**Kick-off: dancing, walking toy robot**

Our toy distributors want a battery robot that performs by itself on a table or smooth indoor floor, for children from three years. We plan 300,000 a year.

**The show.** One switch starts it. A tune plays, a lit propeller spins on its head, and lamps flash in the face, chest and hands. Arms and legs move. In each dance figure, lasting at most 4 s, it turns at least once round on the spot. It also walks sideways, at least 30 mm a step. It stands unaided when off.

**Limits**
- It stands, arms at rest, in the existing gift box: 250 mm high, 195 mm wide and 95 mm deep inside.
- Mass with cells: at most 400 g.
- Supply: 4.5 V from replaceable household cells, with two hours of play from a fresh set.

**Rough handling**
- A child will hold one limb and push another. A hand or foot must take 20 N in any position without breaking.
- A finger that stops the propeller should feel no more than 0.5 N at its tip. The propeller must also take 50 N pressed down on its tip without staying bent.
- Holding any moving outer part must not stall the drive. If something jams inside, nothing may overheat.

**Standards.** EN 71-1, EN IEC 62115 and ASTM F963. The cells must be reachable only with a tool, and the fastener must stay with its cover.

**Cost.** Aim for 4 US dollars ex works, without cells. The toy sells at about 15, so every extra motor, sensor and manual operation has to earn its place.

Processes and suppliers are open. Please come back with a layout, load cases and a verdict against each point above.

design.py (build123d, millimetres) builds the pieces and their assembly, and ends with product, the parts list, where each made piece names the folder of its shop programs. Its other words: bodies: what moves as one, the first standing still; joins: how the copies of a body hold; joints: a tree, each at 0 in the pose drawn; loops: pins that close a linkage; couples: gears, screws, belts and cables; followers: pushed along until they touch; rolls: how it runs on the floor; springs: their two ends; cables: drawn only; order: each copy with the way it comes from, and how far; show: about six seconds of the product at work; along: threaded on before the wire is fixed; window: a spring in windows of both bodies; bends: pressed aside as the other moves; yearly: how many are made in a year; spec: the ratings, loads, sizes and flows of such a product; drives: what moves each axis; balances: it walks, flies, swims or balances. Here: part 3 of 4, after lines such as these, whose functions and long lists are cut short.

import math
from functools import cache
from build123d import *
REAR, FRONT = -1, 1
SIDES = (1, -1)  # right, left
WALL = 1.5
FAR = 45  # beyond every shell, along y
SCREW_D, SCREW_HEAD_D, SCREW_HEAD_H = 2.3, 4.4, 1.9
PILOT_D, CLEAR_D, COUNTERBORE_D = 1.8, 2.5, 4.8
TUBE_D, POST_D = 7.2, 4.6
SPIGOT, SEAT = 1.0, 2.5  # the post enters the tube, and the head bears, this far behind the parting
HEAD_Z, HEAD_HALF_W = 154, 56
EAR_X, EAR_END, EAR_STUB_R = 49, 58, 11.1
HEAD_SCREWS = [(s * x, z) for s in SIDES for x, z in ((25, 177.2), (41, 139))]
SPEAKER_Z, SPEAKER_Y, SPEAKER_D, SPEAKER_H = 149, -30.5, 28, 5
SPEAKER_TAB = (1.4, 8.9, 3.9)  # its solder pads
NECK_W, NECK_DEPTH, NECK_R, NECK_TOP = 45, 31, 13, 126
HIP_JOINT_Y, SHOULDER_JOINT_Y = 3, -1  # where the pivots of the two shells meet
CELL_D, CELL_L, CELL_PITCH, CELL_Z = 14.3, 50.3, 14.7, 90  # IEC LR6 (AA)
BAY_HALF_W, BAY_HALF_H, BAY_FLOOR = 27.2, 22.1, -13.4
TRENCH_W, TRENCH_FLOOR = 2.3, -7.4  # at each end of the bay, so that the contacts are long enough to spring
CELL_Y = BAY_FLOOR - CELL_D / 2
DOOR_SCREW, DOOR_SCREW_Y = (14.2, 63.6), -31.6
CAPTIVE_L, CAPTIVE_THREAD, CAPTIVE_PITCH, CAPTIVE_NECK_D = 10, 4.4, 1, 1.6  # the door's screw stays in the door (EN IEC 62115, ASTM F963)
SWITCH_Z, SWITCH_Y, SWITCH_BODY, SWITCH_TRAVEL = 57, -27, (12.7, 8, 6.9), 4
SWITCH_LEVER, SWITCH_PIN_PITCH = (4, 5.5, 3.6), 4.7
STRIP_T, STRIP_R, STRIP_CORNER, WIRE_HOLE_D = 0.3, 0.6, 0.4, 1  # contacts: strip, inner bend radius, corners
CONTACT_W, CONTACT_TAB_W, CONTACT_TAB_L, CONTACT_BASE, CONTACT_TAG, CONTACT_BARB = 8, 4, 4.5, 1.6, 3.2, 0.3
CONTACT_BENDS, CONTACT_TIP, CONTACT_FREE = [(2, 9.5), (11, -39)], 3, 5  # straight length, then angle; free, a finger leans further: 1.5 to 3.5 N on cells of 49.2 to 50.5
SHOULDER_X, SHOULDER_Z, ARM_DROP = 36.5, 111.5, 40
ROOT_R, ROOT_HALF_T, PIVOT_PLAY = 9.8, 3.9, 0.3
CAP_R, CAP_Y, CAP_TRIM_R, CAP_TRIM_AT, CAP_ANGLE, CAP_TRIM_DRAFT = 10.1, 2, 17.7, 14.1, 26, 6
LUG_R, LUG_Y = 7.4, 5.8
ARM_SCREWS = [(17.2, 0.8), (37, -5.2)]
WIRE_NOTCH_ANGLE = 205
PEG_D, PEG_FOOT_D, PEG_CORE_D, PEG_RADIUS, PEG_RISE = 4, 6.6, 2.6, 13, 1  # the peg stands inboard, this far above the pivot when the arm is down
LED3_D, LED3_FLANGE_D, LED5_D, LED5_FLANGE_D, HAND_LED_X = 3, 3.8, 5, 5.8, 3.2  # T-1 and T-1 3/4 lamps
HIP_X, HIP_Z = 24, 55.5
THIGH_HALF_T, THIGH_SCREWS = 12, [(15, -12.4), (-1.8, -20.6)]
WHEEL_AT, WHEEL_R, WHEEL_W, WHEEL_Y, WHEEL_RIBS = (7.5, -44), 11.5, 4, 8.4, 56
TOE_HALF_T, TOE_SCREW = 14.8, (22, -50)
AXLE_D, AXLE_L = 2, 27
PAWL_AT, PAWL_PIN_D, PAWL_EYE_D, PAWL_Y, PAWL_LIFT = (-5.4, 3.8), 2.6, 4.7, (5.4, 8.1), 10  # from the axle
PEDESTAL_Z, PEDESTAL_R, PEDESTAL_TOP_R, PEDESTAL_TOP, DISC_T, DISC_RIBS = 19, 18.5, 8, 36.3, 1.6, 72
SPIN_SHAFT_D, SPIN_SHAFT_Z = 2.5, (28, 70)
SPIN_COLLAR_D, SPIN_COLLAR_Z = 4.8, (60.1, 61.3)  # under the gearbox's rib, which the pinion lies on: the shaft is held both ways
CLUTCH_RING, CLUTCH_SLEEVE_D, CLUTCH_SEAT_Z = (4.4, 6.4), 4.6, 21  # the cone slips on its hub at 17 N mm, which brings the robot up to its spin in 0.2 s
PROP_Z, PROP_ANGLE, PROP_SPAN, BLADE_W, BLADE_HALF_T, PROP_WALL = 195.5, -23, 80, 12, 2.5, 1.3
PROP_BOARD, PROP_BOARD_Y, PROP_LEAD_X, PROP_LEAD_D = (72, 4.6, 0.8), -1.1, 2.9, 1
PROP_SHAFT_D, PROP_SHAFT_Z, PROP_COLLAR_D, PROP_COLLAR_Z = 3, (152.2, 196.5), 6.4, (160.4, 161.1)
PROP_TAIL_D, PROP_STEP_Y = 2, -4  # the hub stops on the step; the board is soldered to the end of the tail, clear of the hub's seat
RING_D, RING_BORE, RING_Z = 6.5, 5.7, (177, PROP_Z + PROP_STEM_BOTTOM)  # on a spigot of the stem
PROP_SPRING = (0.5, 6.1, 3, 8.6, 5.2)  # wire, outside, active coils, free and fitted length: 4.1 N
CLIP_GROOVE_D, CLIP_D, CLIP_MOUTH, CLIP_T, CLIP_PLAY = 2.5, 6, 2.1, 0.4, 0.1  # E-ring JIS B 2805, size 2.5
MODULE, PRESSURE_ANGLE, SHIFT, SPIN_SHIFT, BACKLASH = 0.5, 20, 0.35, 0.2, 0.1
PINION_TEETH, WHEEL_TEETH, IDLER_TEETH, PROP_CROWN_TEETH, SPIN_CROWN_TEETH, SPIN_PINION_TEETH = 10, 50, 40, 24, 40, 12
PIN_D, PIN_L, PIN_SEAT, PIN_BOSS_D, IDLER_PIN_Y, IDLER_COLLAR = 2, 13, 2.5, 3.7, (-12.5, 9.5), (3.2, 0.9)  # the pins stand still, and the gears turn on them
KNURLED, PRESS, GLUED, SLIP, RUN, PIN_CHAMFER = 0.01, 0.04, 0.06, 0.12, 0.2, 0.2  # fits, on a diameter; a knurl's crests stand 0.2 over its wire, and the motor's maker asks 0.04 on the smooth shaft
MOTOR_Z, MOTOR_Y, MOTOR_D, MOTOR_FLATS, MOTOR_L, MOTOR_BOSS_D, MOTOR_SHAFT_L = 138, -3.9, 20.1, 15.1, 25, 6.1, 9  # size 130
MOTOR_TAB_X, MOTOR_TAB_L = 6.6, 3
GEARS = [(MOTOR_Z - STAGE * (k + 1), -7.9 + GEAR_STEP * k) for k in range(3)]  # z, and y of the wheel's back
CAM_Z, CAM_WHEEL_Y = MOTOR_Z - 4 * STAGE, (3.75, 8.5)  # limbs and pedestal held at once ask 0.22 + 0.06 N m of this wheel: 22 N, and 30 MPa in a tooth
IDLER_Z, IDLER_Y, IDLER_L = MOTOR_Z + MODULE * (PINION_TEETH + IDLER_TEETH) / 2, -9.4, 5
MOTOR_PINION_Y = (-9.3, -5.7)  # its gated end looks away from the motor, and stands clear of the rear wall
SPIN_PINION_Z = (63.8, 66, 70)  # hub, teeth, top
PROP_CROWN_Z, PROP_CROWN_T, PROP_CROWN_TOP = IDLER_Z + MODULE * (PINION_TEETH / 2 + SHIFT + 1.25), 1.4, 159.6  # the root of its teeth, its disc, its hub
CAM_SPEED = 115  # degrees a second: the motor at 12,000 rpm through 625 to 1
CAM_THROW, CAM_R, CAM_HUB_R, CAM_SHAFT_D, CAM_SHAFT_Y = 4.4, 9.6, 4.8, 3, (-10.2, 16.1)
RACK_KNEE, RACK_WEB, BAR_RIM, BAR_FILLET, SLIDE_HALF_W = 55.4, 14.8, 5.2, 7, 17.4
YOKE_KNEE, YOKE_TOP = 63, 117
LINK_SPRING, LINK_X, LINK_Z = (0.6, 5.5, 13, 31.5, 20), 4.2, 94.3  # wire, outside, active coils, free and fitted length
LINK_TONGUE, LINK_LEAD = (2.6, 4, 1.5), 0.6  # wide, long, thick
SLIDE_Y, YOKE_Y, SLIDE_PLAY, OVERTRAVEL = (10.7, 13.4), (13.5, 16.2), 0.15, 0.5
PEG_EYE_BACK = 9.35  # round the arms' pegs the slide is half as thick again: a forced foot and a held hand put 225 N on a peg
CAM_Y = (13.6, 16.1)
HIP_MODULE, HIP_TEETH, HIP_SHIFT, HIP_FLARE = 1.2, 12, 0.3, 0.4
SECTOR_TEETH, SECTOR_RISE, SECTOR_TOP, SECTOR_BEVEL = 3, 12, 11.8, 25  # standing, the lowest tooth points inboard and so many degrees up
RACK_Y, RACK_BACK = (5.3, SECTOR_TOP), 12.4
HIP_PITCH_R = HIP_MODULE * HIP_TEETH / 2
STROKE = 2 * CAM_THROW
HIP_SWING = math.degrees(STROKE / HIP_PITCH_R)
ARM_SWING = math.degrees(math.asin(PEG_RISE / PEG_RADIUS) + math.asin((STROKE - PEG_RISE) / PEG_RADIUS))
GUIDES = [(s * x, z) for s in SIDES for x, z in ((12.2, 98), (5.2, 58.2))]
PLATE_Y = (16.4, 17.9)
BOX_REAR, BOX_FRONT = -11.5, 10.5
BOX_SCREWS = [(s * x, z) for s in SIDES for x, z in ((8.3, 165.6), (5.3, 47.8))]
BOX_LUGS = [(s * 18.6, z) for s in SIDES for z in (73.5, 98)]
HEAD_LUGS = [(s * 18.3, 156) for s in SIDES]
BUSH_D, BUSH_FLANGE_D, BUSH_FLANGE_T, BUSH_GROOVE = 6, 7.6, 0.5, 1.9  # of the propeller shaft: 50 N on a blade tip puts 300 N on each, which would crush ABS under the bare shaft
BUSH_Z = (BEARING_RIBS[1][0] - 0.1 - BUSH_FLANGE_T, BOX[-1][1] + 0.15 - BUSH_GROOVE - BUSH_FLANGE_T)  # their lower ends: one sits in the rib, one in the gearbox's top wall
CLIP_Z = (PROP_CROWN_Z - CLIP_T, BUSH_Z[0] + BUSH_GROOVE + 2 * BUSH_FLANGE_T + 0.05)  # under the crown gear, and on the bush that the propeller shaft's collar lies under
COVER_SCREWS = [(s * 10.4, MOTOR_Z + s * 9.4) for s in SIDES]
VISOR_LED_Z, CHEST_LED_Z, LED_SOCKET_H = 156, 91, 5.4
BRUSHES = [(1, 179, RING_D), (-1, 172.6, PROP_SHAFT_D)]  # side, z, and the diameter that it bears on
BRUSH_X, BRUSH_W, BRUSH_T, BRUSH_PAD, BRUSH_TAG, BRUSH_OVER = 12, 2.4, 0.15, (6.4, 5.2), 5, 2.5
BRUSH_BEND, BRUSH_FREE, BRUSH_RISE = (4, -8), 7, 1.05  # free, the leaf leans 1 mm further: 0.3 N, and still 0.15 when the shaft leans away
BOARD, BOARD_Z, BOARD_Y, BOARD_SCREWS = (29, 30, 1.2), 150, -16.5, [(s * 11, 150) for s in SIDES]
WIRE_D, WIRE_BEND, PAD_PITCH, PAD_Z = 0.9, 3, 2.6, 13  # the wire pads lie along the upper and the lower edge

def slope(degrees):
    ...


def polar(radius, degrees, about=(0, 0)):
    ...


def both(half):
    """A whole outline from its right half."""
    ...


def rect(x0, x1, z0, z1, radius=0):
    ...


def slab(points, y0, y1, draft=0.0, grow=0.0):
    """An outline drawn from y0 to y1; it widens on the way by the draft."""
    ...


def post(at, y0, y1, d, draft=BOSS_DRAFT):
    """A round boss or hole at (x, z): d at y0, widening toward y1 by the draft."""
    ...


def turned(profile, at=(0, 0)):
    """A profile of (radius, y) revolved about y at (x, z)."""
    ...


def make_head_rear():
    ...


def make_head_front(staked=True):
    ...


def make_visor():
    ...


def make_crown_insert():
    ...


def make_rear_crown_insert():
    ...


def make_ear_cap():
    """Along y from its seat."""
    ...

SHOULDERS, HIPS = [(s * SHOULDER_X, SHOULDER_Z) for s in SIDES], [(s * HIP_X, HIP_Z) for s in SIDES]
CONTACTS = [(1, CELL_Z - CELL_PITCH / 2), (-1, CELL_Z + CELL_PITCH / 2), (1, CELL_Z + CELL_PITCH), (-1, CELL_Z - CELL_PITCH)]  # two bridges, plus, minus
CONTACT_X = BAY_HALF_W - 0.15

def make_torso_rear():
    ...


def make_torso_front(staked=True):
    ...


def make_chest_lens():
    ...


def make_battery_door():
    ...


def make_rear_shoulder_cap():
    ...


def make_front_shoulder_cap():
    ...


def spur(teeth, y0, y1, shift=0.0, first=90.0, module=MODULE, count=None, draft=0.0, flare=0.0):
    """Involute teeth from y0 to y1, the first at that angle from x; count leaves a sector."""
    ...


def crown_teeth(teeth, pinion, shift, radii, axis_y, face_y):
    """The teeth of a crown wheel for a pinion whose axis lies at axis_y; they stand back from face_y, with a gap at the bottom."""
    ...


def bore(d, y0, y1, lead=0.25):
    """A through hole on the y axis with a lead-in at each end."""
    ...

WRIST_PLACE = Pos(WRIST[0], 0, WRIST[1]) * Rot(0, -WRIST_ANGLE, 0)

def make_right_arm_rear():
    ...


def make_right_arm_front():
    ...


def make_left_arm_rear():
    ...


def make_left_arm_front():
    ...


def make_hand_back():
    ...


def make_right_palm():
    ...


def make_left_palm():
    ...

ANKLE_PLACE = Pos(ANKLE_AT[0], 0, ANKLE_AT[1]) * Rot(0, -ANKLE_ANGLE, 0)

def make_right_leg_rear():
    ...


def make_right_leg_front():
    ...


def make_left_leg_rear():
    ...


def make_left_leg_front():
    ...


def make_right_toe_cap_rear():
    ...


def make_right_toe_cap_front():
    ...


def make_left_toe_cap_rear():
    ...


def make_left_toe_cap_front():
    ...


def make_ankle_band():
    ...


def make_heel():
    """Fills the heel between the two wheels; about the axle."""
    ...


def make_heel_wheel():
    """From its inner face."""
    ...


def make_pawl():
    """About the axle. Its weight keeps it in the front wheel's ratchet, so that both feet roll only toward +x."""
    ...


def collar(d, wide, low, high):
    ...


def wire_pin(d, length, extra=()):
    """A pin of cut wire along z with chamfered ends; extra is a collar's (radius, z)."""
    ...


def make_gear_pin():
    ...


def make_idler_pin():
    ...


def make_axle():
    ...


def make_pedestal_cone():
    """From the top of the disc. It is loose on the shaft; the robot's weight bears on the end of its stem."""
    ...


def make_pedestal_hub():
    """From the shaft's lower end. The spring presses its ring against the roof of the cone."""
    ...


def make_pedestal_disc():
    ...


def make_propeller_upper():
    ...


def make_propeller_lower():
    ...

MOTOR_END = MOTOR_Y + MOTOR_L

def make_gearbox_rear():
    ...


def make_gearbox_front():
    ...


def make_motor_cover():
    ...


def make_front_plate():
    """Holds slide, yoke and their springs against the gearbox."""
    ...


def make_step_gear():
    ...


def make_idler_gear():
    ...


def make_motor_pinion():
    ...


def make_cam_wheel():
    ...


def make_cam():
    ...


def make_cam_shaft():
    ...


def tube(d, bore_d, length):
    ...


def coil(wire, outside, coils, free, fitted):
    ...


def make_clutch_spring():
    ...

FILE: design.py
def make_link_spring():
    return coil(*LINK_SPRING)


PEG_Z = SHOULDER_Z + PEG_RISE
SLIDE_TOP = PEG_Z + BAR_RIM
PEG_X = [SHOULDER_X - math.sqrt(PEG_RADIUS**2 - rise**2) for rise in (PEG_RISE, 0, STROKE - PEG_RISE)]  # up, level, down
RACK_PITCH = math.pi * HIP_MODULE
RACK_FIRST = HIP_Z + HIP_PITCH_R * math.radians(SECTOR_RISE) - RACK_PITCH / 2
RACK_TOP = RACK_FIRST + (SECTOR_TEETH + 0.5) * RACK_PITCH


def rack(s):
    line, flank = HIP_X - HIP_PITCH_R - HIP_SHIFT * HIP_MODULE, slope(PRESSURE_ANGLE)
    root, tip = line - 1.25 * HIP_MODULE, line + 0.9 * HIP_MODULE
    half = lambda x: RACK_PITCH / 4 - HIP_MODULE * BACKLASH / 2 - (x - line) * flank
    teeth = [(x, RACK_FIRST + k * RACK_PITCH + way * half(x)) for k in range(SECTOR_TEETH + 1) for x, way in ((root, -1), (tip, -1), (tip, 1), (root, 1))]
    return slab([(s * x, z) for x, z in [(RACK_BACK, teeth[0][1]), *teeth, (root, RACK_TOP), (RACK_BACK, RACK_TOP)]], *RACK_Y)


def spring_windows():
    half = LINK_SPRING[1] / 2 + 0.25
    return [rect(s * LINK_X - half, s * LINK_X + half, LINK_Z, LINK_Z + LINK_SPRING[-1], 0.3) for s in SIDES]


def spring_tongues():
    """One at each end of the slide's windows. They reach into the springs, which then can neither bow nor jump out."""
    (wide, long, thick), top = LINK_TONGUE, LINK_Z + LINK_SPRING[-1]
    plan = [(wide / 2, -0.5), (wide / 2, long - 1), (wide / 2 - 0.5, long)]
    return [slab([(s * LINK_X + x, end + way * z) for x, z in both(plan)], SLIDE_Y[1] - thick, SLIDE_Y[1]) for s in SIDES for end, way in ((LINK_Z, 1), (top, -1))]


def slide_ways(forked=0.0):
    """What slide and yoke both have: slots for the four posts, and the windows of the springs. forked: the lower slots run on so far."""
    slot = POST_D / 2 + SLIDE_PLAY + 0.05
    slots = [rect(x - slot, x + slot, z - slot - OVERTRAVEL - forked * (z < CAM_Z), z + STROKE + slot + OVERTRAVEL, slot - 0.2) for x, z in GUIDES]
    return [slab(way, 0, FAR) for way in slots + spring_windows()]


SLIDE_FOOT, YOKE_FOOT, SLIDE_WAIST = (9.8, HIP_Z - 2), (9.8, HIP_Z + 0.5), CAM_Z + CAM_THROW - CAM_R


def make_slide():
    eye, hub, (foot_x, foot_z) = PEG_D / 2 + SLIDE_PLAY, CAM_HUB_R + 0.4, SLIDE_FOOT
    end = PEG_X[2] + eye + 1.35
    shape = [(foot_x, foot_z, 2), (RACK_WEB, RACK_KNEE), (RACK_WEB, RACK_TOP + 1, 1), (SLIDE_HALF_W, SLIDE_WAIST, 4), (SLIDE_HALF_W, PEG_Z - BAR_RIM, BAR_FILLET),
             (end, PEG_Z - BAR_RIM, 3.6), (end, SLIDE_TOP, BAR_RIM)]
    with BuildPart() as slide:
        add(slab(both(shape), *SLIDE_Y))
        add([slab(both(shape), PEG_EYE_BACK, SLIDE_Y[0]) & slab(rect(s * (SLIDE_HALF_W + 1), s * FAR, PEG_Z - 2 * BAR_RIM, SLIDE_TOP + 1), 0, FAR) for s in SIDES])  # thicker round the pegs, beside the gearbox
        add([rack(s) for s in SIDES])
        add(slab(rect(-hub, hub, CAM_Z - hub - OVERTRAVEL, CAM_Z + STROKE + hub + OVERTRAVEL, hub - 0.4), 0, FAR), mode=Mode.SUBTRACT)  # for the cam wheel's hub
        add([slab(rect(s * (PEG_X[1] - eye - 0.2), s * (PEG_X[2] + eye + 0.25), PEG_Z - eye, PEG_Z + eye, eye - 0.3), PEG_EYE_BACK - 1, FAR) for s in SIDES], mode=Mode.SUBTRACT)  # eyes for the arms' pegs
        add(slide_ways(), mode=Mode.SUBTRACT)
        add(spring_tongues())
    return slide.part


def make_yoke():
    window, z, (foot_x, foot_z) = CAM_R + SLIDE_PLAY, CAM_Z + CAM_THROW, YOKE_FOOT
    with BuildPart() as yoke:
        add(slab(both([(foot_x, foot_z, 1), (foot_x, YOKE_KNEE, 3), (SLIDE_HALF_W, SLIDE_WAIST, 4), (SLIDE_HALF_W, PEG_Z, 3), (LINK_X + 6, YOKE_TOP, 3)]), *YOKE_Y))
        add(slab(rect(-window - CAM_THROW - 0.2, window + CAM_THROW + 0.2, z - window, z + window, window - 0.6), 0, FAR), mode=Mode.SUBTRACT)  # the cam's window
        add(slide_ways(STROKE), mode=Mode.SUBTRACT)
        add([slab(way, YOKE_Y[0] + LINK_LEAD, YOKE_Y[0], 30) for way in spring_windows()], mode=Mode.SUBTRACT)  # lead-in over the springs
    return yoke.part


def make_pedestal_pinion():
    hub, teeth, top = (z - SPIN_PINION_Z[0] for z in SPIN_PINION_Z)
    with BuildPart() as pinion:
        add(spur(SPIN_PINION_TEETH, teeth, top, SPIN_SHIFT))
        add(post((0, 0), hub, teeth, SPIN_SHAFT_D + 2.2, 0))
        add(bore(SPIN_SHAFT_D - KNURLED, hub, top, 0.2), mode=Mode.SUBTRACT)
    return pinion.part


def pedestal_collar():
    return collar(SPIN_SHAFT_D, SPIN_COLLAR_D, *(z - SPIN_SHAFT_Z[0] for z in SPIN_COLLAR_Z))


def make_pedestal_shaft():
    return wire_pin(SPIN_SHAFT_D, SPIN_SHAFT_Z[1] - SPIN_SHAFT_Z[0], pedestal_collar())


def make_propeller_crown_gear():
    """From the axis of the idler's pinion. Its hub centres the spring."""
    pitch, face, top = MODULE * PROP_CROWN_TEETH / 2, PROP_CROWN_Z - IDLER_Z, PROP_CROWN_TOP - IDLER_Z
    back, hub = face + PROP_CROWN_T, PROP_SPRING[1] / 2 - PROP_SPRING[0] - 0.05
    with BuildPart() as gear:
        add(turned([(0, face), (pitch + 0.9, face), (pitch + 0.9, back), (hub, back), (hub - 0.05, top), (0, top)]))
        add(crown_teeth(PROP_CROWN_TEETH, PINION_TEETH, SHIFT, (pitch - 0.15, pitch + 0.75), 0, face))
        add(bore(PROP_SHAFT_D + SLIP, face, top, 0.15), mode=Mode.SUBTRACT)
    return gear.part


def make_propeller_spring():
    return coil(*PROP_SPRING)


def clip_grooves():
    """Along the propeller shaft. The spring holds the lower clip down in its groove, and the shaft hangs on the upper one."""
    low, high = (z - PROP_SHAFT_Z[0] for z in CLIP_Z)
    return [(low, low + CLIP_T + CLIP_PLAY), (high - CLIP_PLAY, high + CLIP_T)]


def propeller_collar():
    return collar(PROP_SHAFT_D, PROP_COLLAR_D, *(z - PROP_SHAFT_Z[0] for z in PROP_COLLAR_Z))


def propeller_blank(extra):
    """(radius, z) of the shaft before its grooves are rolled; extra is its collar."""
    r, tail, c = PROP_SHAFT_D / 2, PROP_TAIL_D / 2, PIN_CHAMFER
    step, length = PROP_Z + PROP_STEP_Y - PROP_SHAFT_Z[0], PROP_SHAFT_Z[1] - PROP_SHAFT_Z[0]
    return [(0, 0), (r - c, 0), (r, c), *extra, (r, step), (tail, step + r - tail), (tail, length - c), (tail - c, length), (0, length)]


def make_propeller_shaft():
    with BuildPart() as shaft:
        with BuildSketch(Plane.XZ):
            Polygon(*propeller_blank(propeller_collar()), align=None)
            for z0, z1 in clip_grooves():
                with Locations((CLIP_GROOVE_D / 2, z0)):
                    Rectangle(1, z1 - z0, align=Align.MIN, mode=Mode.SUBTRACT)
        revolve(axis=Axis.Z)
    return shaft.part


def make_slip_ring():
    return tube(RING_D, RING_BORE, RING_Z[1] - RING_Z[0])


def make_propeller_bush():
    """A flange at each end keeps it in its half bearings."""
    hole, body, flange = (PROP_SHAFT_D + SLIP) / 2, BUSH_D / 2, BUSH_FLANGE_D / 2
    low, high = BUSH_FLANGE_T, BUSH_FLANGE_T + BUSH_GROOVE
    top = high + BUSH_FLANGE_T
    with BuildPart() as bush:
        with BuildSketch(Plane.XZ):
            Polygon((hole, 0), (flange, 0), (flange, low), (body, low), (body, high), (flange, high), (flange, top), (hole, top), align=None)
        revolve(axis=Axis.Z)
    return bush.part


# ---------------------------------------------------------------- contacts and boards (drawn on their flat)


def bent_strip(bends, tip, t):
    """A strip seen from its edge: each straight length with the bend that follows it, then the tip."""
    spot, angle, edges = Vector(0, 0), 0.0, [Edge.make_line((0, 0), (0, t))]
    for length, bend in [*bends, (tip, 0)]:
        way, up = Vector(polar(1, angle)), Vector(polar(1, angle + 90))
        edges += [Edge.make_line(spot + up * lift, spot + up * lift + way * length) for lift in (0, t)]
        spot += way * length
        if bend:
            centre = spot + up * (STRIP_R + t if bend > 0 else -STRIP_R)
            swing = lambda p: centre + (p - centre).rotate(Axis.Z, bend)
            edges += [Edge.make_tangent_arc(spot + up * lift, way, swing(spot + up * lift)) for lift in (0, t)]
            spot, angle = swing(spot), angle + bend
    return Face(Wire.combine([*edges, Edge.make_line(spot, spot + up * t)])[0])


BRUSH_LEAF = BRUSH_X + BRUSH_OVER - BRUSH_BEND[0]


def make_brush():
    with BuildPart() as brush:
        with BuildSketch(Plane.XZ):
            add(bent_strip([BRUSH_BEND], BRUSH_LEAF, BRUSH_T))
        extrude(amount=BRUSH_W / 2, both=True)
        with BuildSketch():
            RectangleRounded(*BRUSH_PAD, STRIP_CORNER)
            with Locations((-BRUSH_TAG / 2 - 0.7, 0)):
                RectangleRounded(BRUSH_TAG + 1.4, BRUSH_W, STRIP_CORNER)
        extrude(amount=BRUSH_T)
        Hole(CLEAR_D / 2)
        with Locations((-BRUSH_TAG, 0)):
            Hole(WIRE_HOLE_D / 2)
    return brush.part


def contact_tab():
    """One edge of the tab, from the base to its end: a barb catches behind the trench's floor."""
    half, catch = CONTACT_TAB_W / 2, -WALL - 0.15
    return [(half, 0), (half, catch), (half + CONTACT_BARB, catch), (half - 0.1, -CONTACT_TAB_L)]


def contact(fingers):
    """A base, with a spring finger and a barbed tab for each cell (IEC LR6)."""
    with BuildPart() as piece:
        with BuildSketch(*[Plane.YZ.offset(x) for x in fingers]):
            add(bent_strip(CONTACT_BENDS, CONTACT_TIP, STRIP_T))
        extrude(amount=CONTACT_W / 2, both=True)
        with BuildSketch():
            with Locations((0, CONTACT_BASE / 2)):
                Rectangle(2 * max(fingers) + CONTACT_W, CONTACT_BASE)
            with Locations(*[(x, 0) for x in fingers]):
                Polygon(*both(contact_tab())[::-1], align=None)
            with Locations(*[(x, -CONTACT_TAG) for x in fingers]):
                Circle(WIRE_HOLE_D / 2, mode=Mode.SUBTRACT)
        extrude(amount=STRIP_T)
    return piece.part


def make_cell_bridge():
    return contact([-CELL_PITCH / 2, CELL_PITCH / 2])


def make_cell_terminal():
    return contact([0])


def pad_x(s, k):
    """Of the kth wire pad from the middle of the sound board."""
    return s * (k + 0.5) * PAD_PITCH


def make_sound_board():
    with BuildPart() as board:
        with BuildSketch():
            RectangleRounded(*BOARD[:2], 1)
            with Locations(*[(x, z - BOARD_Z) for x, z in BOARD_SCREWS]):
                Circle(CLEAR_D / 2, mode=Mode.SUBTRACT)
        extrude(amount=BOARD[2])
    return board.part


def make_propeller_board():
    with BuildPart() as board:
        with BuildSketch():
            Rectangle(*PROP_BOARD[:2])
            Circle(PROP_TAIL_D / 2 + 0.05, mode=Mode.SUBTRACT)
        extrude(amount=PROP_BOARD[2])
    return board.part


# ---------------------------------------------------------------- bought parts

LOW, HIGH = (Align.CENTER, Align.CENTER, Align.MIN), (Align.CENTER, Align.CENTER, Align.MAX)


def make_screw(length, neck=0.0):
    """neck: the length under the head that has no thread."""
    r, head = SCREW_D / 2, SCREW_HEAD_D / 2
    shank = [(r, -neck), (CAPTIVE_NECK_D / 2, -neck), (CAPTIVE_NECK_D / 2, 0)] if neck else [(r, 0)]
    with BuildPart() as screw:
        with BuildSketch(Plane.XZ):
            Polygon((0, -length), (0.25, -length), (r, (0.9 if neck else 1.84) - length), *shank, (head, 0), (head, 1.1), (1.45, SCREW_HEAD_H), (0, SCREW_HEAD_H), align=None)
        revolve(axis=Axis.Z)
        with Locations((0, 0, SCREW_HEAD_H)):
            Box(2.4, 0.55, 1, align=HIGH, mode=Mode.SUBTRACT)
            Box(0.55, 2.4, 1, align=HIGH, mode=Mode.SUBTRACT)
    return screw.part


def make_clip():
    with BuildPart() as clip:
        with BuildSketch():
            Circle(CLIP_D / 2)
            Circle(CLIP_GROOVE_D / 2, mode=Mode.SUBTRACT)
            Polygon(*both([(CLIP_MOUTH / 2, 0), (CLIP_MOUTH / 2, 1.2), (CLIP_MOUTH / 2 + 0.4, CLIP_D / 2)]), align=None, mode=Mode.SUBTRACT)
        extrude(amount=CLIP_T)
    return clip.part


def make_led(d, flange, height):
    with BuildPart() as led:
        Cylinder(flange / 2, 1, align=LOW)
        Cylinder(d / 2, height, align=LOW)
        fillet(led.edges().sort_by(Axis.Z)[-1], d / 2 - 0.15)
        with Locations((-1.25, 0), (1.25, 0)):
            Box(0.5, 0.5, 4, align=HIGH)
    return led.part


def make_cell():
    with BuildPart() as cell:
        Cylinder(CELL_D / 2, CELL_L - 1.2, align=LOW)
        chamfer(cell.edges().filter_by(GeomType.CIRCLE), 0.4)
        Cylinder(2.55, CELL_L, align=LOW)
    return cell.part


def make_motor():
    with BuildPart() as motor:
        for grow, top, length in ((0, 0, MOTOR_L - 5), (-1, 5 - MOTOR_L, 5)):  # can, end cap
            with BuildSketch(Plane.XY.offset(top)):
                Circle((MOTOR_D + grow) / 2)
                Rectangle(2 * MOTOR_D, MOTOR_FLATS + grow, mode=Mode.INTERSECT)
            extrude(amount=-length)
        fillet(motor.faces().sort_by(Axis.Z)[-1].edges(), 0.9)
        Cylinder(MOTOR_BOSS_D / 2, 1.6, align=LOW)
        Cylinder(PIN_D / 2 + 0.02, 5.2, mode=Mode.SUBTRACT)
        with Locations((0, 0, -MOTOR_L)):
            Cylinder(MOTOR_BOSS_D / 2, 1.5, align=HIGH)
        with Locations(*[(s * MOTOR_TAB_X, 0, -MOTOR_L) for s in SIDES]):
            Box(0.4, 2, MOTOR_TAB_L, align=HIGH)
    return motor.part


def make_motor_shaft():
    with BuildPart() as shaft:
        with Locations((0, 0, -2.5)):
            Cylinder(PIN_D / 2, MOTOR_SHAFT_L + 2.5, align=LOW)
        chamfer(shaft.edges().group_by(Axis.Z)[-1], 0.2)
    return shaft.part

def make_speaker():
    r = SPEAKER_D / 2
    with BuildPart() as speaker:
        with BuildSketch(Plane.XZ):
            Polygon((r, 0), (r - 2, 0), (r - 2, -0.5), (5, -1.8), (0, -0.8), (0, -SPEAKER_H), (6.75, -SPEAKER_H), (6.75, -3.1), (11.4, -3.1), (11.7, -1.1), (r, -1.1), align=None)
        revolve(axis=Axis.Z)
        with Locations(*[(s * SPEAKER_TAB[0], SPEAKER_TAB[1], -3.1) for s in SIDES]):
            Box(2, 3, SPEAKER_TAB[2] - 3.1, align=HIGH)  # solder pads
    return speaker.part


def make_switch_body():
    (x, high, z), (lx, _, lz) = SWITCH_BODY, SWITCH_LEVER
    with BuildPart() as body:
        Box(x, z, high, align=HIGH)
        Box(lx + SWITCH_TRAVEL + 0.2, lz + 0.2, 1, align=HIGH, mode=Mode.SUBTRACT)
        with Locations(*[(k * SWITCH_PIN_PITCH, 0, -high) for k in (-1, 0, 1)]):
            Box(1.2, 0.4, 3.2, align=HIGH)
    return body.part


def make_switch_lever():
    with BuildPart() as lever:
        with Locations((-SWITCH_TRAVEL / 2, 0, -0.95)):
            Box(SWITCH_LEVER[0], SWITCH_LEVER[2], SWITCH_LEVER[1] + 0.95, align=LOW)
        chamfer(lever.edges().group_by(Axis.Z)[-1], 0.3)
        with Locations(*[(k * SWITCH_LEVER[0] / 4 - SWITCH_TRAVEL / 2, 0, SWITCH_LEVER[1]) for k in (-1, 0, 1)]):
            Box(0.4, SWITCH_LEVER[2], 0.25, align=HIGH, mode=Mode.SUBTRACT)  # grip
    return lever.part


# ---------------------------------------------------------------- places


def along(at, way, across=(1, 0, 0)):
    """A place whose z points that way."""
    return Plane(at, x_dir=across, z_dir=way).location


def from_rear(at, y):
    return along((at[0], y, at[1]), (0, -1, 0))


def from_front(at, y):
    return along((at[0], y, at[1]), (0, 1, 0))


def standing(z, turn=0.0):
    """For a piece drawn about y whose axis stands upright."""
    return Pos(0, 0, z) * Rot(0, 0, turn) * Rot(90, 0, 0)


ARMS = {s: Pos(s * SHOULDER_X, 0, SHOULDER_Z) * Rot(0, s * ARM_DROP, 0) for s in SIDES}
HANDS = {s: ARMS[s] * Rot(0, 0, 90 - 90 * s) * WRIST_PLACE * Rot(90, 0, 0) for s in SIDES}
LEGS = {s: Pos(s * HIP_X, 0, HIP_Z) for s in SIDES}
TURNED = {s: LEGS[s] * Rot(0, 0, 90 - 90 * s) for s in SIDES}  # for what both legs share
AXLES = {s: (s * (HIP_X + WHEEL_AT[0]), HIP_Z + WHEEL_AT[1]) for s in SIDES}
PROPELLER = standing(PROP_Z, PROP_ANGLE)
LINK_Y = (SLIDE_Y[1] + YOKE_Y[0]) / 2
CELLS = [(s, CELL_Z + k * CELL_PITCH) for k, s in ((-1, 1), (0, -1), (1, 1))]  # the way that plus points, z

if __name__ == "__main__":
    screw = {length: make_screw(length) for length in (6, 8, 14)}
    ear_cap, rear_cap, front_cap, hand_back = make_ear_cap(), make_rear_shoulder_cap(), make_front_shoulder_cap(), make_hand_back()
    band, heel, wheel, axle, cell, brush, clip, bush = make_ankle_band(), make_heel(), make_heel_wheel(), make_axle(), make_cell(), make_brush(), make_clip(), make_propeller_bush()
    step_gear, gear_pin, bridge, terminal, pawl, link_spring = make_step_gear(), make_gear_pin(), make_cell_bridge(), make_cell_terminal(), make_pawl(), make_link_spring()
    small_led, large_led = make_led(LED3_D, LED3_FLANGE_D, 5.2), make_led(LED5_D, LED5_FLANGE_D, 8.6)
    caps = [Pos(s * SHOULDER_X, 0, SHOULDER_Z) * Rot(0, -90 + s * (90 - CAP_ANGLE), 0) for s in SIDES]
    contacts = [along((s * CONTACT_X, TRENCH_FLOOR, z), (-s, 0, 0), (0, 0, -s)) for s, z in CONTACTS]
    assembly = Compound(children=[
        make_torso_rear(),  # Torso rear-1
        make_torso_front(),  # Torso front-1
        make_chest_lens(),  # Chest lens-1
        make_battery_door(),  # Battery door-1
        *[place * rear_cap for place in caps],  # Rear shoulder cap
        *[place * front_cap for place in caps],  # Front shoulder cap
        make_head_rear(),  # Head rear-1
        make_head_front(),  # Head front-1
        make_visor(),  # Visor-1
        make_crown_insert(),  # Crown insert-1
        make_rear_crown_insert(),  # Rear crown insert-1
        *[Pos(s * EAR_X, 0, HEAD_Z) * Rot(0, 0, -s * 90) * ear_cap for s in SIDES],  # Ear cap
        ARMS[1] * make_right_arm_rear(),  # Right arm rear-1
        ARMS[1] * make_right_arm_front(),  # Right arm front-1
        ARMS[-1] * make_left_arm_rear(),  # Left arm rear-1
        ARMS[-1] * make_left_arm_front(),  # Left arm front-1
        *[HANDS[s] * hand_back for s in SIDES],  # Hand back
        HANDS[1] * make_right_palm(),  # Right palm-1
        HANDS[-1] * make_left_palm(),  # Left palm-1
        *[HANDS[s] * along((HAND_LED_X, 0, 0), (1, 0, 0), (0, 0, 1)) * small_led for s in SIDES],  # Hand LED
        LEGS[1] * make_right_leg_rear(),  # Right leg rear-1
        LEGS[1] * make_right_leg_front(),  # Right leg front-1
        LEGS[-1] * make_left_leg_rear(),  # Left leg rear-1
        LEGS[-1] * make_left_leg_front(),  # Left leg front-1
        LEGS[1] * make_right_toe_cap_rear(),  # Right toe cap rear-1
        LEGS[1] * make_right_toe_cap_front(),  # Right toe cap front-1
        LEGS[-1] * make_left_toe_cap_rear(),  # Left toe cap rear-1
        LEGS[-1] * make_left_toe_cap_front(),  # Left toe cap front-1
        *[TURNED[s] * ANKLE_PLACE * band for s in SIDES],  # Ankle band
        *[TURNED[s] * Pos(WHEEL_AT[0], 0, WHEEL_AT[1]) * heel for s in SIDES],  # Heel
        *[from_front(AXLES[s], -AXLE_L / 2) * axle for s in SIDES],  # Axle
        *[Pos(AXLES[s][0], side * WHEEL_Y, AXLES[s][1]) * Rot(0, 0, 90 - 90 * side) * wheel for s in SIDES for side in (REAR, FRONT)],  # Heel wheel
        *[Pos(AXLES[s][0], 0, AXLES[s][1]) * pawl for s in SIDES],  # Pawl
        standing(PEDESTAL_Z + DISC_T) * make_pedestal_cone(),  # Pedestal cone-1
        standing(PEDESTAL_Z) * make_pedestal_disc(),  # Pedestal disc-1
        standing(SPIN_SHAFT_Z[0]) * make_pedestal_hub(),  # Pedestal hub-1
        Pos(0, 0, CLUTCH_SEAT_Z) * make_clutch_spring(),  # Clutch spring-1
        Pos(0, 0, SPIN_SHAFT_Z[0]) * make_pedestal_shaft(),  # Pedestal shaft-1
        standing(SPIN_PINION_Z[0]) * make_pedestal_pinion(),  # Pedestal pinion-1
        PROPELLER * make_propeller_lower(),  # Propeller lower-1
        PROPELLER * make_propeller_upper(),  # Propeller upper-1
        Pos(0, 0, PROP_Z + PROP_BOARD_Y) * Rot(0, 0, PROP_ANGLE) * make_propeller_board(),  # Propeller board-1
        Pos(0, 0, PROP_SHAFT_Z[0]) * make_propeller_shaft(),  # Propeller shaft-1
        standing(IDLER_Z) * make_propeller_crown_gear(),  # Propeller crown gear-1
        Pos(0, 0, PROP_CROWN_Z + PROP_CROWN_T) * make_propeller_spring(),  # Propeller spring-1
        *[Pos(0, 0, z) * clip for z in CLIP_Z],  # Shaft clip
        *[Pos(0, 0, z) * bush for z in BUSH_Z],  # Propeller bush
        Pos(0, 0, RING_Z[0]) * make_slip_ring(),  # Slip ring-1
        *[along((s * BRUSH_X, d / 2 + BRUSH_RISE, z), (0, 1, 0), (-s, 0, 0)) * brush for s, z, d in BRUSHES],  # Brush
        make_gearbox_rear(),  # Gearbox rear-1
        make_gearbox_front(),  # Gearbox front-1
        make_motor_cover(),  # Motor cover-1
        make_front_plate(),  # Front plate-1
        make_slide(),  # Slide-1
        make_yoke(),  # Yoke-1
        *[Pos(s * LINK_X, LINK_Y, LINK_Z) * link_spring for s in SIDES],  # Link spring
        from_rear((0, MOTOR_Z), MOTOR_Y) * make_motor(),  # Motor-1
        from_rear((0, MOTOR_Z), MOTOR_Y) * make_motor_shaft(),  # Motor shaft-1
        Pos(0, MOTOR_PINION_Y[0], MOTOR_Z) * make_motor_pinion(),  # Motor pinion-1
        *[Pos(0, y, z) * step_gear for z, y in GEARS],  # Step gear
        *[from_front((0, z), y - PIN_SEAT) * gear_pin for z, y in GEARS],  # Gear pin
        Pos(0, IDLER_Y, IDLER_Z) * make_idler_gear(),  # Idler gear-1
        from_front((0, IDLER_Z), IDLER_PIN_Y[0]) * make_idler_pin(),  # Idler pin-1
        Pos(0, 0, CAM_Z) * make_cam_wheel(),  # Cam wheel-1
        Pos(0, 0, CAM_Z) * make_cam(),  # Cam-1
        from_front((0, CAM_Z), CAM_SHAFT_Y[0]) * make_cam_shaft(),  # Cam shaft-1
        *[from_front((0, z), y + LED_SOCKET_H - 1.2) * large_led for z, y in ((VISOR_LED_Z, BOX_FRONT), (CHEST_LED_Z, PLATE_Y[1]))],  # Body LED
        from_rear((0, BOARD_Z), BOARD_Y) * make_sound_board(),  # Sound board-1
        from_rear((0, SPEAKER_Z), SPEAKER_Y) * make_speaker(),  # Speaker-1
        from_rear((0, SWITCH_Z), SWITCH_Y) * make_switch_body(),  # Switch-1
        from_rear((0, SWITCH_Z), SWITCH_Y) * make_switch_lever(),  # Switch lever-1
        *[place * bridge for place in contacts[:2]],  # Cell bridge
        *[place * terminal for place in contacts[2:]],  # Cell terminal
        *[along((-s * CELL_L / 2, CELL_Y, z), (s, 0, 0), (0, 1, 0)) * cell for s, z in CELLS],  # Cell
        *[from_rear(at, -SEAT) * screw[8] for at in HEAD_SCREWS],  # Head screw
        *[from_rear(at, HIP_JOINT_Y - SEAT) * screw[8] for at in HIPS],  # Hip screw
        *[from_rear(at, -LUG_Y - WALL) * screw[14] for at in SHOULDERS],  # Shoulder screw
        from_rear(DOOR_SCREW, DOOR_SCREW_Y) * make_screw(CAPTIVE_L, CAPTIVE_L - CAPTIVE_THREAD),  # Door screw-1
        *[ARMS[s] * from_rear((s * x, z), -SEAT) * screw[8] for s in SIDES for x, z in ARM_SCREWS],  # Arm screw
        *[LEGS[s] * from_rear((s * x, z), -SEAT) * screw[8] for s in SIDES for x, z in [*THIGH_SCREWS, TOE_SCREW]],  # Leg screw
        *[from_front(at, SEAT) * screw[8] for at in BOX_SCREWS],  # Gearbox screw
        *[from_front(at, y) * screw[8] for lugs, y in ((BOX_LUGS, WALL), (HEAD_LUGS, BOX_REAR + WALL)) for at in lugs],  # Mounting screw
        *[from_front(at, PLATE_Y[1]) * screw[8] for at in GUIDES],  # Plate screw
        *[from_front(at, BOX_FRONT + WALL) * screw[6] for at in COVER_SCREWS],  # Cover screw
        *[from_front((s * BRUSH_X, z), d / 2 + BRUSH_RISE + BRUSH_T) * screw[6] for s, z, d in BRUSHES],  # Brush screw
        *[from_rear(at, BOARD_Y - BOARD[2]) * screw[6] for at in BOARD_SCREWS],  # Board screw
    ])

# ---------------------------------------------------------------- wires


def lead(colour, *spots, body="torso", then=None):
    """A wire through these corners, each taken in a bend. then = (n, body): from its nth corner on it lies in that body."""
    spots = [Vector(p) for p in spots]
    ways = [(b - a).normalized() for a, b in zip(spots, spots[1:])]
    through = [(0, spots[0], ways[0])]
    for k, (corner, before, after) in enumerate(zip(spots[1:], ways, ways[1:]), 1):
        reach = WIRE_BEND * slope(before.get_angle(after) / 2)
        through += [(k, corner - before * reach, before), (k, corner + after * reach, after)]
    through.append((len(ways), spots[-1], ways[-1]))
    rounded = lambda v: [round(c, 2) for c in v]
    return {"d": WIRE_D, "finish": f"{colour} plastic", "through": [[then[1] if then and k >= then[0] else body, rounded(p), rounded(way)] for k, p, way in through]}


PAD_Y = BOARD_Y - BOARD[2] - WIRE_D / 2
OVER_BAY = CELL_Z + BAY_HALF_H + 2.6
BESIDE_BOX = 22.2  # between the gearbox's posts and the trenches
NECK_GAP_Y = (BOX_REAR - NECK_DEPTH / 2 + WALL) / 2
TAB_Y, PIN_TIP = TRENCH_FLOOR + CONTACT_TAG, (SWITCH_Y + SWITCH_BODY[1] + 2.4, SWITCH_Z + 0.2)


def down_the_neck(s, k):
    """From the kth lower pad, behind the gearbox and out over the battery bay."""
    x, z = pad_x(s, k), OVER_BAY + k
    return [(x, PAD_Y, BOARD_Z - PAD_Z), (x, PAD_Y, NECK_TOP + 7.6), (x, NECK_GAP_Y, NECK_TOP + 2), (x, NECK_GAP_Y, z), (s * (17 + k / 2), NECK_GAP_Y, z)]


def over_the_board(s, k, z):
    """From the kth upper pad, up to z."""
    return [(pad_x(s, k), PAD_Y, BOARD_Z + PAD_Z), (pad_x(s, k), PAD_Y, z)]


def through_the_arm(s, k):
    """In at the root's notch, over its hub and both screw posts, to a leg of the hand's lamp."""
    y, leg = -0.6 - k, s * (1.25 - 2.5 * k)
    root = [polar(ROOT_R + 2, WIRE_NOTCH_ANGLE), polar(7.2, WIRE_NOTCH_ANGLE - 4), *[polar(7.2, angle) for angle in (150, 100, 50)], (9.5, 3.2)]
    inside = [*[(x, y, z) for x, z in root], (16, y, 6.2), (27, y, 3.2), (39, s * leg, 0.6)]
    return [*[(ARMS[s] * Pos(s * x, y, z)).position for x, y, z in inside], *[(HANDS[s] * Pos(x, 0, -leg)).position for x in (-5.4, HAND_LED_X - 4)]]


def harness(s, name):
    """The wires of one side: plus runs on the right, minus on the left."""
    brush_z, brush_y = next((z, d / 2 + BRUSH_RISE) for side, z, d in BRUSHES if side == s)
    chest_y, visor_y, motor_y, speaker_y = PLATE_Y[1] + 1.4, BOX_FRONT + 1.4, MOTOR_END + 2.2, SPEAKER_Y + SPEAKER_TAB[2] + WIRE_D / 2
    colour = lambda plus, minus: plus if s > 0 else minus
    return [lead(colour("orange", "white"), *down_the_neck(s, 1), (s * BESIDE_BOX, -7, 109), (s * BESIDE_BOX, -7, CHEST_LED_Z), (s * 19, 0, CHEST_LED_Z), (s * 20, chest_y, CHEST_LED_Z), (s * 1.5, chest_y, CHEST_LED_Z)),
            *[lead(("yellow", "green")[k], *down_the_neck(s, 2 + k), (s * (18.5 + k), -0.6 - k, 116 + k), *through_the_arm(s, k), then=(6, f"{name} arm")) for k in (0, 1)],
            lead(colour("yellow", "green"), *over_the_board(s, 0, 169), (s * 8, -24, 169), (s * 34, -21, 168), (s * 34, -23, 161.5),  # a loop of slack: it is soldered while the rear head shell lies behind
                 (s * SPEAKER_TAB[0], speaker_y, 161.5), (s * SPEAKER_TAB[0], speaker_y, SPEAKER_Z + SPEAKER_TAB[1])),
            lead(colour("red", "black"), *over_the_board(s, 1, 170), (s * (BRUSH_X + BRUSH_TAG), -11, brush_z), (s * (BRUSH_X + BRUSH_TAG), brush_y, brush_z)),
            lead(colour("orange", "white"), *over_the_board(s, 2, 167.4), (s * 17, PAD_Y, 167.4), (s * 15, visor_y, 165), (s * 15, visor_y, VISOR_LED_Z), (s * 1.5, visor_y, VISOR_LED_Z)),
            lead(colour("red", "blue"), *over_the_board(s, 3, 166.2), (s * 18, PAD_Y, 166.2), (s * 17, motor_y, 161), (s * 16, motor_y, MOTOR_Z), (s * (MOTOR_TAB_X + 0.2), motor_y, MOTOR_Z))]


def supply():
    """Plus terminal to the switch, switch to the board, and minus terminal to the board."""
    tab_x, (pin_y, pin_z), plus_z, minus_z = CONTACT_X - STRIP_T, PIN_TIP, CONTACTS[2][1], CONTACTS[3][1]
    return [lead("red", (tab_x, TAB_Y, plus_z), (BESIDE_BOX, TAB_Y, plus_z), (BESIDE_BOX, TAB_Y, 76), (BESIDE_BOX, -8, 70), (BESIDE_BOX, -8, 65), (16, pin_y, 63), (0, pin_y, 63), (0, pin_y, pin_z)),
            lead("red", *down_the_neck(1, 0), (BESIDE_BOX, -9.4, OVER_BAY), (BESIDE_BOX, -9.4, 62.5), (16, pin_y + 1, 61), (SWITCH_PIN_PITCH, pin_y, 61), (SWITCH_PIN_PITCH, pin_y, pin_z)),
            lead("black", *down_the_neck(-1, 0), (-BESIDE_BOX, -9.4, OVER_BAY), (-BESIDE_BOX, -9.4, 86), (-BESIDE_BOX, TAB_Y, minus_z), (-tab_x, TAB_Y, minus_z))]


# ---------------------------------------------------------------- product

WHITE, BLACK, BLUE, NATURAL = "#f4f4f8 plastic", "#151517 plastic", "#1040e0 clear plastic", "#ece8dc plastic"
LIMBS = ((1, "right", 1), (-1, "left", 2))  # side, name, number of the copy
RATIO = -WHEEL_TEETH / PINION_TEETH
X, Y, Z, BACKWARD, DOWN = [1, 0, 0], [0, 1, 0], [0, 0, 1], [0, -1, 0], [0, 0, -1]


def made(material, finish, *names, **more):
    return {name: {"folder": name.lower().replace(" ", "_"), "material": material, "finish": finish, **more} for name in names}


def copies(name, *numbers):
    return [f"{name}-{n}" for n in numbers]


def put(pieces, way=None, travel=30, **more):
    return {"put": [pieces] if isinstance(pieces, str) else pieces, **({"from": way, "travel": travel} if way else {}), **more}


def group(name, first, *steps):
    return {"group": name, "steps": [put(first), *steps]}


def hinge(name, at, axis, on="torso", **more):
    return {"name": name, "type": "hinge", "on": on, "moves": name.replace("shoulder", "arm").replace("hip", "leg"), "at": at, "axis": axis, **more}


def arm_steps(s, name, n):
    side, hand = name.title(), HANDS[s] * Pos(0, 1, 0)
    back = list(hand.position - HANDS[s].position)
    return group(f"{name} arm", f"{side} arm front-1",
                 group(f"{name} hand", f"{side} palm-1", put(f"Hand LED-{n}", back, 12), put(f"Hand back-{n}", back)), put(f"@{name} hand", BACKWARD),
                 put(f"{side} arm rear-1", BACKWARD), put(copies("Arm screw", 2 * n - 1, 2 * n), BACKWARD, 20))


def leg_steps(s, name, n):
    side = name.title()
    return group(f"{name} leg", f"{side} leg front-1",
                 group(f"{name} wheels", f"Axle-{n}", put(f"Heel-{n}", Y), put(f"Heel wheel-{2 * n - 1}", BACKWARD, 15), put(f"Pawl-{n}", Y, 10), put(f"Heel wheel-{2 * n}", Y, 15)), put(f"@{name} wheels", BACKWARD, 40),
                 put(f"{side} leg rear-1", BACKWARD), put(f"Ankle band-{n}", in_place="opened"),  # a closed rubber ring, stretched over the thigh
                 put(f"{side} toe cap front-1", Y), put(f"{side} toe cap rear-1", BACKWARD), put(copies("Leg screw", 3 * n - 2, 3 * n - 1, 3 * n), BACKWARD, 25))


# The legs spread until the pedestal lands; the robot then turns on it until they close again and lift it off.
# While they spread the left foot is locked, and while they close the right one: each time the robot moves a step toward +x.
SHANK, SPLAY = math.hypot(*WHEEL_AT), math.degrees(math.atan2(WHEEL_AT[0], -WHEEL_AT[1]))
LANDING_HIP = math.degrees(math.acos((HIP_Z - PEDESTAL_Z - WHEEL_R) / SHANK)) - SPLAY
LANDING = round(math.degrees(math.acos(1 - 2 * LANDING_HIP / HIP_SWING)))  # of the cam
STEP = round(SHANK * math.sin(math.radians(LANDING_HIP + SPLAY)) - WHEEL_AT[0] + WHEEL_R * math.radians(LANDING_HIP))


def dance(cam, turn=LANDING, **move):
    return {"move": {"cam": cam, "overload": 0, **move}, "seconds": round(turn / CAM_SPEED, 2), "steady": True}


MOTOR, SWITCH = "small brushed DC motor 130, 3.7 V, 13000 rpm", "slide switch SPDT, 12.7 x 6.9, 4 mm travel, lever 5.5"

product = {
    "name": "Dancing, walking toy robot",
    "yearly": 300000,
    "pieces": {
        **made("ABS", WHITE, "Torso rear", "Battery door", "Head rear", "Heel", "Pedestal cone", *[f"{side} {limb} rear" for side in ("Right", "Left") for limb in ("arm", "leg")]),
        **made("PA6 GF30", WHITE, *[f"{side} {limb} front" for side in ("Right", "Left") for limb in ("arm", "leg")]),  # they carry the pegs and the hips' teeth
        **made("ABS", WHITE, "Torso front", "Head front", set=True),
        **made("ABS", BLACK, "Rear shoulder cap", "Front shoulder cap", "Crown insert", "Rear crown insert", "Ear cap", "Gearbox rear", "Gearbox front", "Motor cover", "Front plate", "Pedestal disc", *[f"{side} toe cap {half}" for side in ("Right", "Left") for half in ("rear", "front")]),
        **made("PC", BLUE, "Visor", "Chest lens", "Hand back", "Right palm", "Left palm", "Propeller lower", "Propeller upper"),
        **made("acetal (POM)", NATURAL, "Step gear", "Idler gear", "Cam wheel", "Pedestal hub"),
        **made("acetal (POM)", BLACK, "Yoke", "Heel wheel"),
        **made("acetal (POM) GF25", BLACK, "Slide"),
        **made("PA6", NATURAL, "Motor pinion", "Pedestal pinion", "Propeller crown gear", "Cam", "Pawl"),
        **made("TPE", "black rubber", "Ankle band"),
        **made("cold-heading steel C10C", "nickel", "Axle", "Gear pin", "Idler pin", "Cam shaft"),
        **made("bolt steel 23MnB4", "nickel", "Pedestal shaft", "Propeller shaft"),
        **made("brass C260", "brass", "Slip ring", "Propeller bush"),
        **made("spring steel", "steel", "Clutch spring", "Link spring", "Propeller spring"),
        **made("phosphor bronze", "bronze", "Brush", flexible=True),
        **made("phosphor bronze", "nickel", "Cell bridge", "Cell terminal", flexible=True),
        **made("FR4", "green", "Sound board", "Propeller board"),
        **{f"{name} screw": {"bought": f"TAPPING {SCREW_D}x{length}"} for length, names in ((6, ("Cover", "Brush", "Board")), (8, ("Head", "Hip", "Arm", "Leg", "Gearbox", "Mounting", "Plate")), (14, ("Shoulder",))) for name in names},
        "Door screw": {"bought": f"captive tapping screw {SCREW_D} x {CAPTIVE_L}, pan head, necked", "finish": "zinc steel", "material": "steel", "grams": 0.4,
                       "threads": [{"male": True, "d": SCREW_D, "pitch": -CAPTIVE_PITCH, "from": [0, 0, CAPTIVE_THREAD - CAPTIVE_L], "to": [0, 0, -CAPTIVE_L]}]},
        "Shaft clip": {"bought": f"E-clip JIS B 2805 {CLIP_GROOVE_D}", "finish": "blackened steel", "material": "spring steel", "grams": 0.06},
        "Cell": {"bought": "CELL AA"},
        "Hand LED": {"bought": "LED 3"},
        "Body LED": {"bought": "LED 5"},
        "Motor": {"bought": MOTOR, "finish": "zinc steel", "material": "steel", "grams": 16.6},
        "Motor shaft": {"bought": MOTOR, "finish": "steel", "material": "steel", "grams": 0.3},
        "Speaker": {"bought": "mylar loudspeaker 28 x 5, 8 ohm, 0.5 W, with solder pads", "finish": "zinc steel", "material": "steel", "grams": 5.5},
        "Switch": {"bought": SWITCH, "finish": "black plastic", "material": "PA6", "grams": 1.5},
        "Switch lever": {"bought": SWITCH, "finish": "#e8381c plastic", "material": "PA6", "grams": 0.3},
    },
    "bodies": {
        "torso": ["Torso rear-1"],
        "cam": ["Cam wheel-1", "Cam-1", "Cam shaft-1"],
        **{f"gear {n}": [f"Step gear-{n}"] for n in (1, 2, 3)},
        "rotor": ["Motor shaft-1", "Motor pinion-1"],
        "idler": ["Idler gear-1"],
        "crown gear": ["Propeller crown gear-1"],
        "propeller": ["Propeller shaft-1", "Propeller spring-1", *copies("Shaft clip", 1, 2), "Slip ring-1", "Propeller lower-1", "Propeller board-1", "Propeller upper-1"],
        "pedestal": ["Pedestal shaft-1", "Pedestal pinion-1", "Pedestal hub-1"],
        "cone": ["Pedestal cone-1", "Pedestal disc-1", "Clutch spring-1"],
        "slide": ["Slide-1"],
        "yoke": ["Yoke-1", *copies("Link spring", 1, 2)],
        "switch": ["Switch lever-1"],
        **{f"{name} arm": [*[f"{name.title()} {piece}-1" for piece in ("arm rear", "arm front", "palm")], f"Hand back-{n}", f"Hand LED-{n}", *copies("Arm screw", 2 * n - 1, 2 * n)] for _, name, n in LIMBS},
        **{f"{name} leg": [*[f"{name.title()} {piece} {half}-1" for piece in ("leg", "toe cap") for half in ("rear", "front")], f"Ankle band-{n}", f"Heel-{n}", *copies("Leg screw", 3 * n - 2, 3 * n - 1, 3 * n)] for _, name, n in LIMBS},
        **{f"{name} wheels": [f"Axle-{n}", *copies("Heel wheel", 2 * n - 1, 2 * n)] for _, name, n in LIMBS},
        **{f"{name} pawl": [f"Pawl-{n}"] for _, name, n in LIMBS},
    },
    "joins": [
        *[[pin, "Gearbox rear-1", "press"] for pin in (*copies("Gear pin", 1, 2, 3), "Idler pin-1")],
        *[[f"{a}-1", f"{b}-1", "press"] for a, b in (("Motor pinion", "Motor shaft"), ("Cam wheel", "Cam shaft"), ("Cam", "Cam shaft"), ("Pedestal pinion", "Pedestal shaft"), ("Pedestal hub", "Pedestal shaft"), ("Propeller lower", "Propeller shaft"))],
        *[[f"Shaft clip-{n}", "Propeller shaft-1", "snap"] for n in (1, 2)],
        ["Crown insert-1", "Head front-1", "glue"], ["Rear crown insert-1", "Head rear-1", "glue"],
        *[[f"Heel wheel-{n}", f"Axle-{(n + 1) // 2}", "press"] for n in (1, 2, 3, 4)],
        *[[f"{piece}-{n}", "Torso rear-1", "press"] for piece in ("Cell bridge", "Cell terminal") for n in (1, 2)],
        *[[f"Ear cap-{n}", "Head rear-1", "glue"] for n in (1, 2)],
        *[[f"{name.title()} palm-1", f"Hand back-{n}", "glue"] for _, name, n in LIMBS],
        ["Pedestal disc-1", "Pedestal cone-1", "glue"], ["Propeller upper-1", "Propeller lower-1", "glue"], ["Slip ring-1", "Propeller lower-1", "glue"], ["Speaker-1", "Head rear-1", "glue"], ["Switch-1", "Torso rear-1", "glue"], ["Body LED-1", "Gearbox front-1", "glue"], ["Body LED-2", "Front plate-1", "glue"],
        ["Head front-1", "Visor-1", "stake"], ["Torso front-1", "Chest lens-1", "stake"], ["Battery door-1", "Torso rear-1", "snap"], ["Propeller board-1", "Propeller shaft-1", "solder"],
    ],
    "joints": [
        hinge("cam", [0, 0, CAM_Z], Y),
        *[hinge(f"gear {n}", [0, 0, z], Y) for n, (z, _) in enumerate(GEARS, 1)],
        hinge("rotor", [0, 0, MOTOR_Z], Y),
        hinge("idler", [0, 0, IDLER_Z], Y),
        hinge("crown gear", [0, 0, PROP_CROWN_Z], Z),
        hinge("propeller", [0, 0, PROP_CROWN_Z], Z, on="crown gear", holds_by=["Propeller crown gear-1", "Propeller spring-1"]),  # turns with the crown gear, and slips only if it is held or hit
        hinge("pedestal", [0, 0, PEDESTAL_Z], Z),
        {"name": "slide", "type": "slide", "on": "torso", "moves": "slide", "at": [0, SLIDE_Y[0], CAM_Z], "axis": DOWN, "range": [0, STROKE]},
        {"name": "overload", "type": "slide", "on": "slide", "moves": "yoke", "at": [0, YOKE_Y[0], CAM_Z], "axis": Z, "range": [0, STROKE]},  # the springs' preload keeps it at 0 in the dance; with the cam at the bottom it gives as far the other way
        hinge("cone", [0, 0, PEDESTAL_Z], Z, on="pedestal", holds_by=["Pedestal hub-1", "Pedestal cone-1"]),  # slips only if it is held
        {"name": "switch", "type": "slide", "on": "torso", "moves": "switch", "at": [0, SWITCH_Y, SWITCH_Z], "axis": X, "range": [0, SWITCH_TRAVEL]},
        *[hinge(f"{name} shoulder", [s * SHOULDER_X, 0, SHOULDER_Z], [0, -s, 0], range=[0, ARM_SWING]) for s, name, _ in LIMBS],
        *[hinge(f"{name} hip", [s * HIP_X, 0, HIP_Z], [0, -s, 0], range=[0, HIP_SWING]) for s, name, _ in LIMBS],
        *[hinge(f"{name} wheels", [AXLES[s][0], 0, AXLES[s][1]], Y, on=f"{name} leg") for s, name, _ in LIMBS],  # the pawls let them turn this way only
        *[hinge(f"{name} pawl", [AXLES[s][0] + PAWL_AT[0], 0, AXLES[s][1] + PAWL_AT[1]], BACKWARD, on=f"{name} leg", range=[0, PAWL_LIFT]) for s, name, _ in LIMBS],
    ],
    "loops": [
        {"between": ["yoke", "cam"], "type": "slot", "along": X, "at": [0, CAM_Y[0], CAM_Z + CAM_THROW], "axis": Y},
        *[{"between": ["slide", f"{name} arm"], "type": "slot", "along": X, "at": [s * PEG_X[0], SLIDE_Y[0], PEG_Z], "axis": Y} for s, name, _ in LIMBS],
    ],
    "couples": [
        *[{"follows": follower, "drive": driver, "ratio": ratio, "between": [a, b]} for follower, driver, ratio, a, b in (
            ("gear 3", "cam", RATIO, "Step gear-3", "Cam wheel-1"), ("gear 2", "gear 3", RATIO, "Step gear-2", "Step gear-3"), ("gear 1", "gear 2", RATIO, "Step gear-1", "Step gear-2"),
            ("rotor", "gear 1", RATIO, "Motor pinion-1", "Step gear-1"), ("idler", "rotor", -PINION_TEETH / IDLER_TEETH, "Idler gear-1", "Motor pinion-1"),
            ("crown gear", "idler", PINION_TEETH / PROP_CROWN_TEETH, "Propeller crown gear-1", "Idler gear-1"), ("pedestal", "cam", SPIN_CROWN_TEETH / SPIN_PINION_TEETH, "Pedestal pinion-1", "Cam wheel-1"))],
        *[{"follows": f"{name} hip", "drive": "slide", "ratio": HIP_SWING / STROKE, "between": [f"{name.title()} leg front-1", "Slide-1"]} for _, name, _ in LIMBS],
    ],
    "followers": [{"joint": f"{name} pawl", "between": [f"Pawl-{n}", f"Heel wheel-{2 * n}"], "toward": -1} for _, name, n in LIMBS],
    "springs": [{"copy": f"Link spring-{n}", "from": ["yoke", [s * LINK_X, LINK_Y, LINK_Z]], "to": ["slide", [s * LINK_X, LINK_Y, LINK_Z + LINK_SPRING[-1]]], "window": True} for s, _, n in LIMBS],
    "rolls": {"along": X, "wheels": [[f"{name} wheels", f"Heel wheel-{2 * n}"] for _, name, n in LIMBS]},  # the feet roll in turn, each two steps while the other is locked
    "bends": [["Brush-1", "Slip ring-1"], ["Brush-2", "Propeller shaft-1"]],
    "drives": [{"joint": "cam", "by": ["Motor-1", "Motor shaft-1"], "rated": 0.29, "peak": 0.45, "speed": CAM_SPEED}],  # the motor's 0.7 and 1.1 mN m through 625 to 1, at 66%; springs and clutch give at 0.28 together
    "balances": True,  # it walks, and lifts both feet to spin on the pedestal; it also stands without power

    # One rail: 4.5 V from three AA cells, through the slide switch (the only stop), a diode and a 1.1 A resettable fuse on the sound board; 0.55 A running.
    # From the board: the motor (3.8 V, 0.3 A mean) through a resettable fuse of its own that holds 0.35 A and trips by 0.7 A. Nothing that a hand can hold stalls the motor, as propeller,
    # pedestal and limbs all give first; jammed gears draw 1.0 A from fresh cells and 0.75 A at 1.25 V a cell, and trip it. The speaker through a transistor (0.13 A mean);
    # visor, chest and two hand lamps through a second one and resistors (14 mA each while lit);
    # the propeller's four lamps (50 mA) through two brushes, one on the slip ring and one on the shaft. Each has its own pair of 28 AWG wires. There are no sensors.
    # Contacts, switch and lamps get their wires on the bench; these are led up the neck, and soldered to the board from behind before the head is closed. There are no plugs.
    "cables": [*supply(), *[core for s, name, _ in LIMBS for core in harness(s, name)],
               lead("red", *[(*polar(PROP_LEAD_X, PROP_ANGLE), z) for z in (RING_Z[1], PROP_Z + PROP_BOARD_Y)], body="propeller")],
    "order": [
        # Both upright shafts are finished on the bench, with the collar on an anvil for each pressing, and then laid into their half bearings.
        group("pedestal", "Pedestal shaft-1", put("Pedestal pinion-1", Z, 10), put("Pedestal cone-1", DOWN, 20), put("Pedestal hub-1", DOWN, 20), put("Clutch spring-1", DOWN, 20), put("Pedestal disc-1", DOWN, 15)),
        group("hub", "Propeller lower-1", put("Slip ring-1", DOWN, 10)),
        group("propeller", "Propeller shaft-1", put(copies("Propeller bush", 1, 2), Z, 40), put("@hub", Z, 25), put("Propeller board-1", Z, 15), put("Propeller upper-1", Z, 20),
              put("Propeller spring-1", DOWN, 12), put("Propeller crown gear-1", DOWN, 12), put(copies("Shaft clip", 1, 2), BACKWARD, 12)),
        group("gearbox", "Gearbox rear-1",
              put(copies("Gear pin", 1, 2, 3), Y), *[put(f"Step gear-{n}", Y) for n in (1, 2, 3)], put("Idler gear-1", Y), put("Idler pin-1", Y),
              put("@pedestal", Y, 40), group("cam drive", "Cam wheel-1", put("Cam shaft-1", BACKWARD)), put("@cam drive", Y), put("@propeller", Y, 40),
              put("Gearbox front-1", Y), put(copies("Gearbox screw", 1, 2, 3, 4), Y, 20),
              group("motor", ["Motor-1", "Motor shaft-1"], put("Motor pinion-1", BACKWARD, 10)), put("@motor", Y), put("Motor cover-1", Y), put(copies("Cover screw", 1, 2), Y, 20),
              put(copies("Brush", 1, 2), Y), put(copies("Brush screw", 1, 2), Y, 15), put("Body LED-1", Y), put("Sound board-1", BACKWARD), put(copies("Board screw", 1, 2), BACKWARD, 15)),
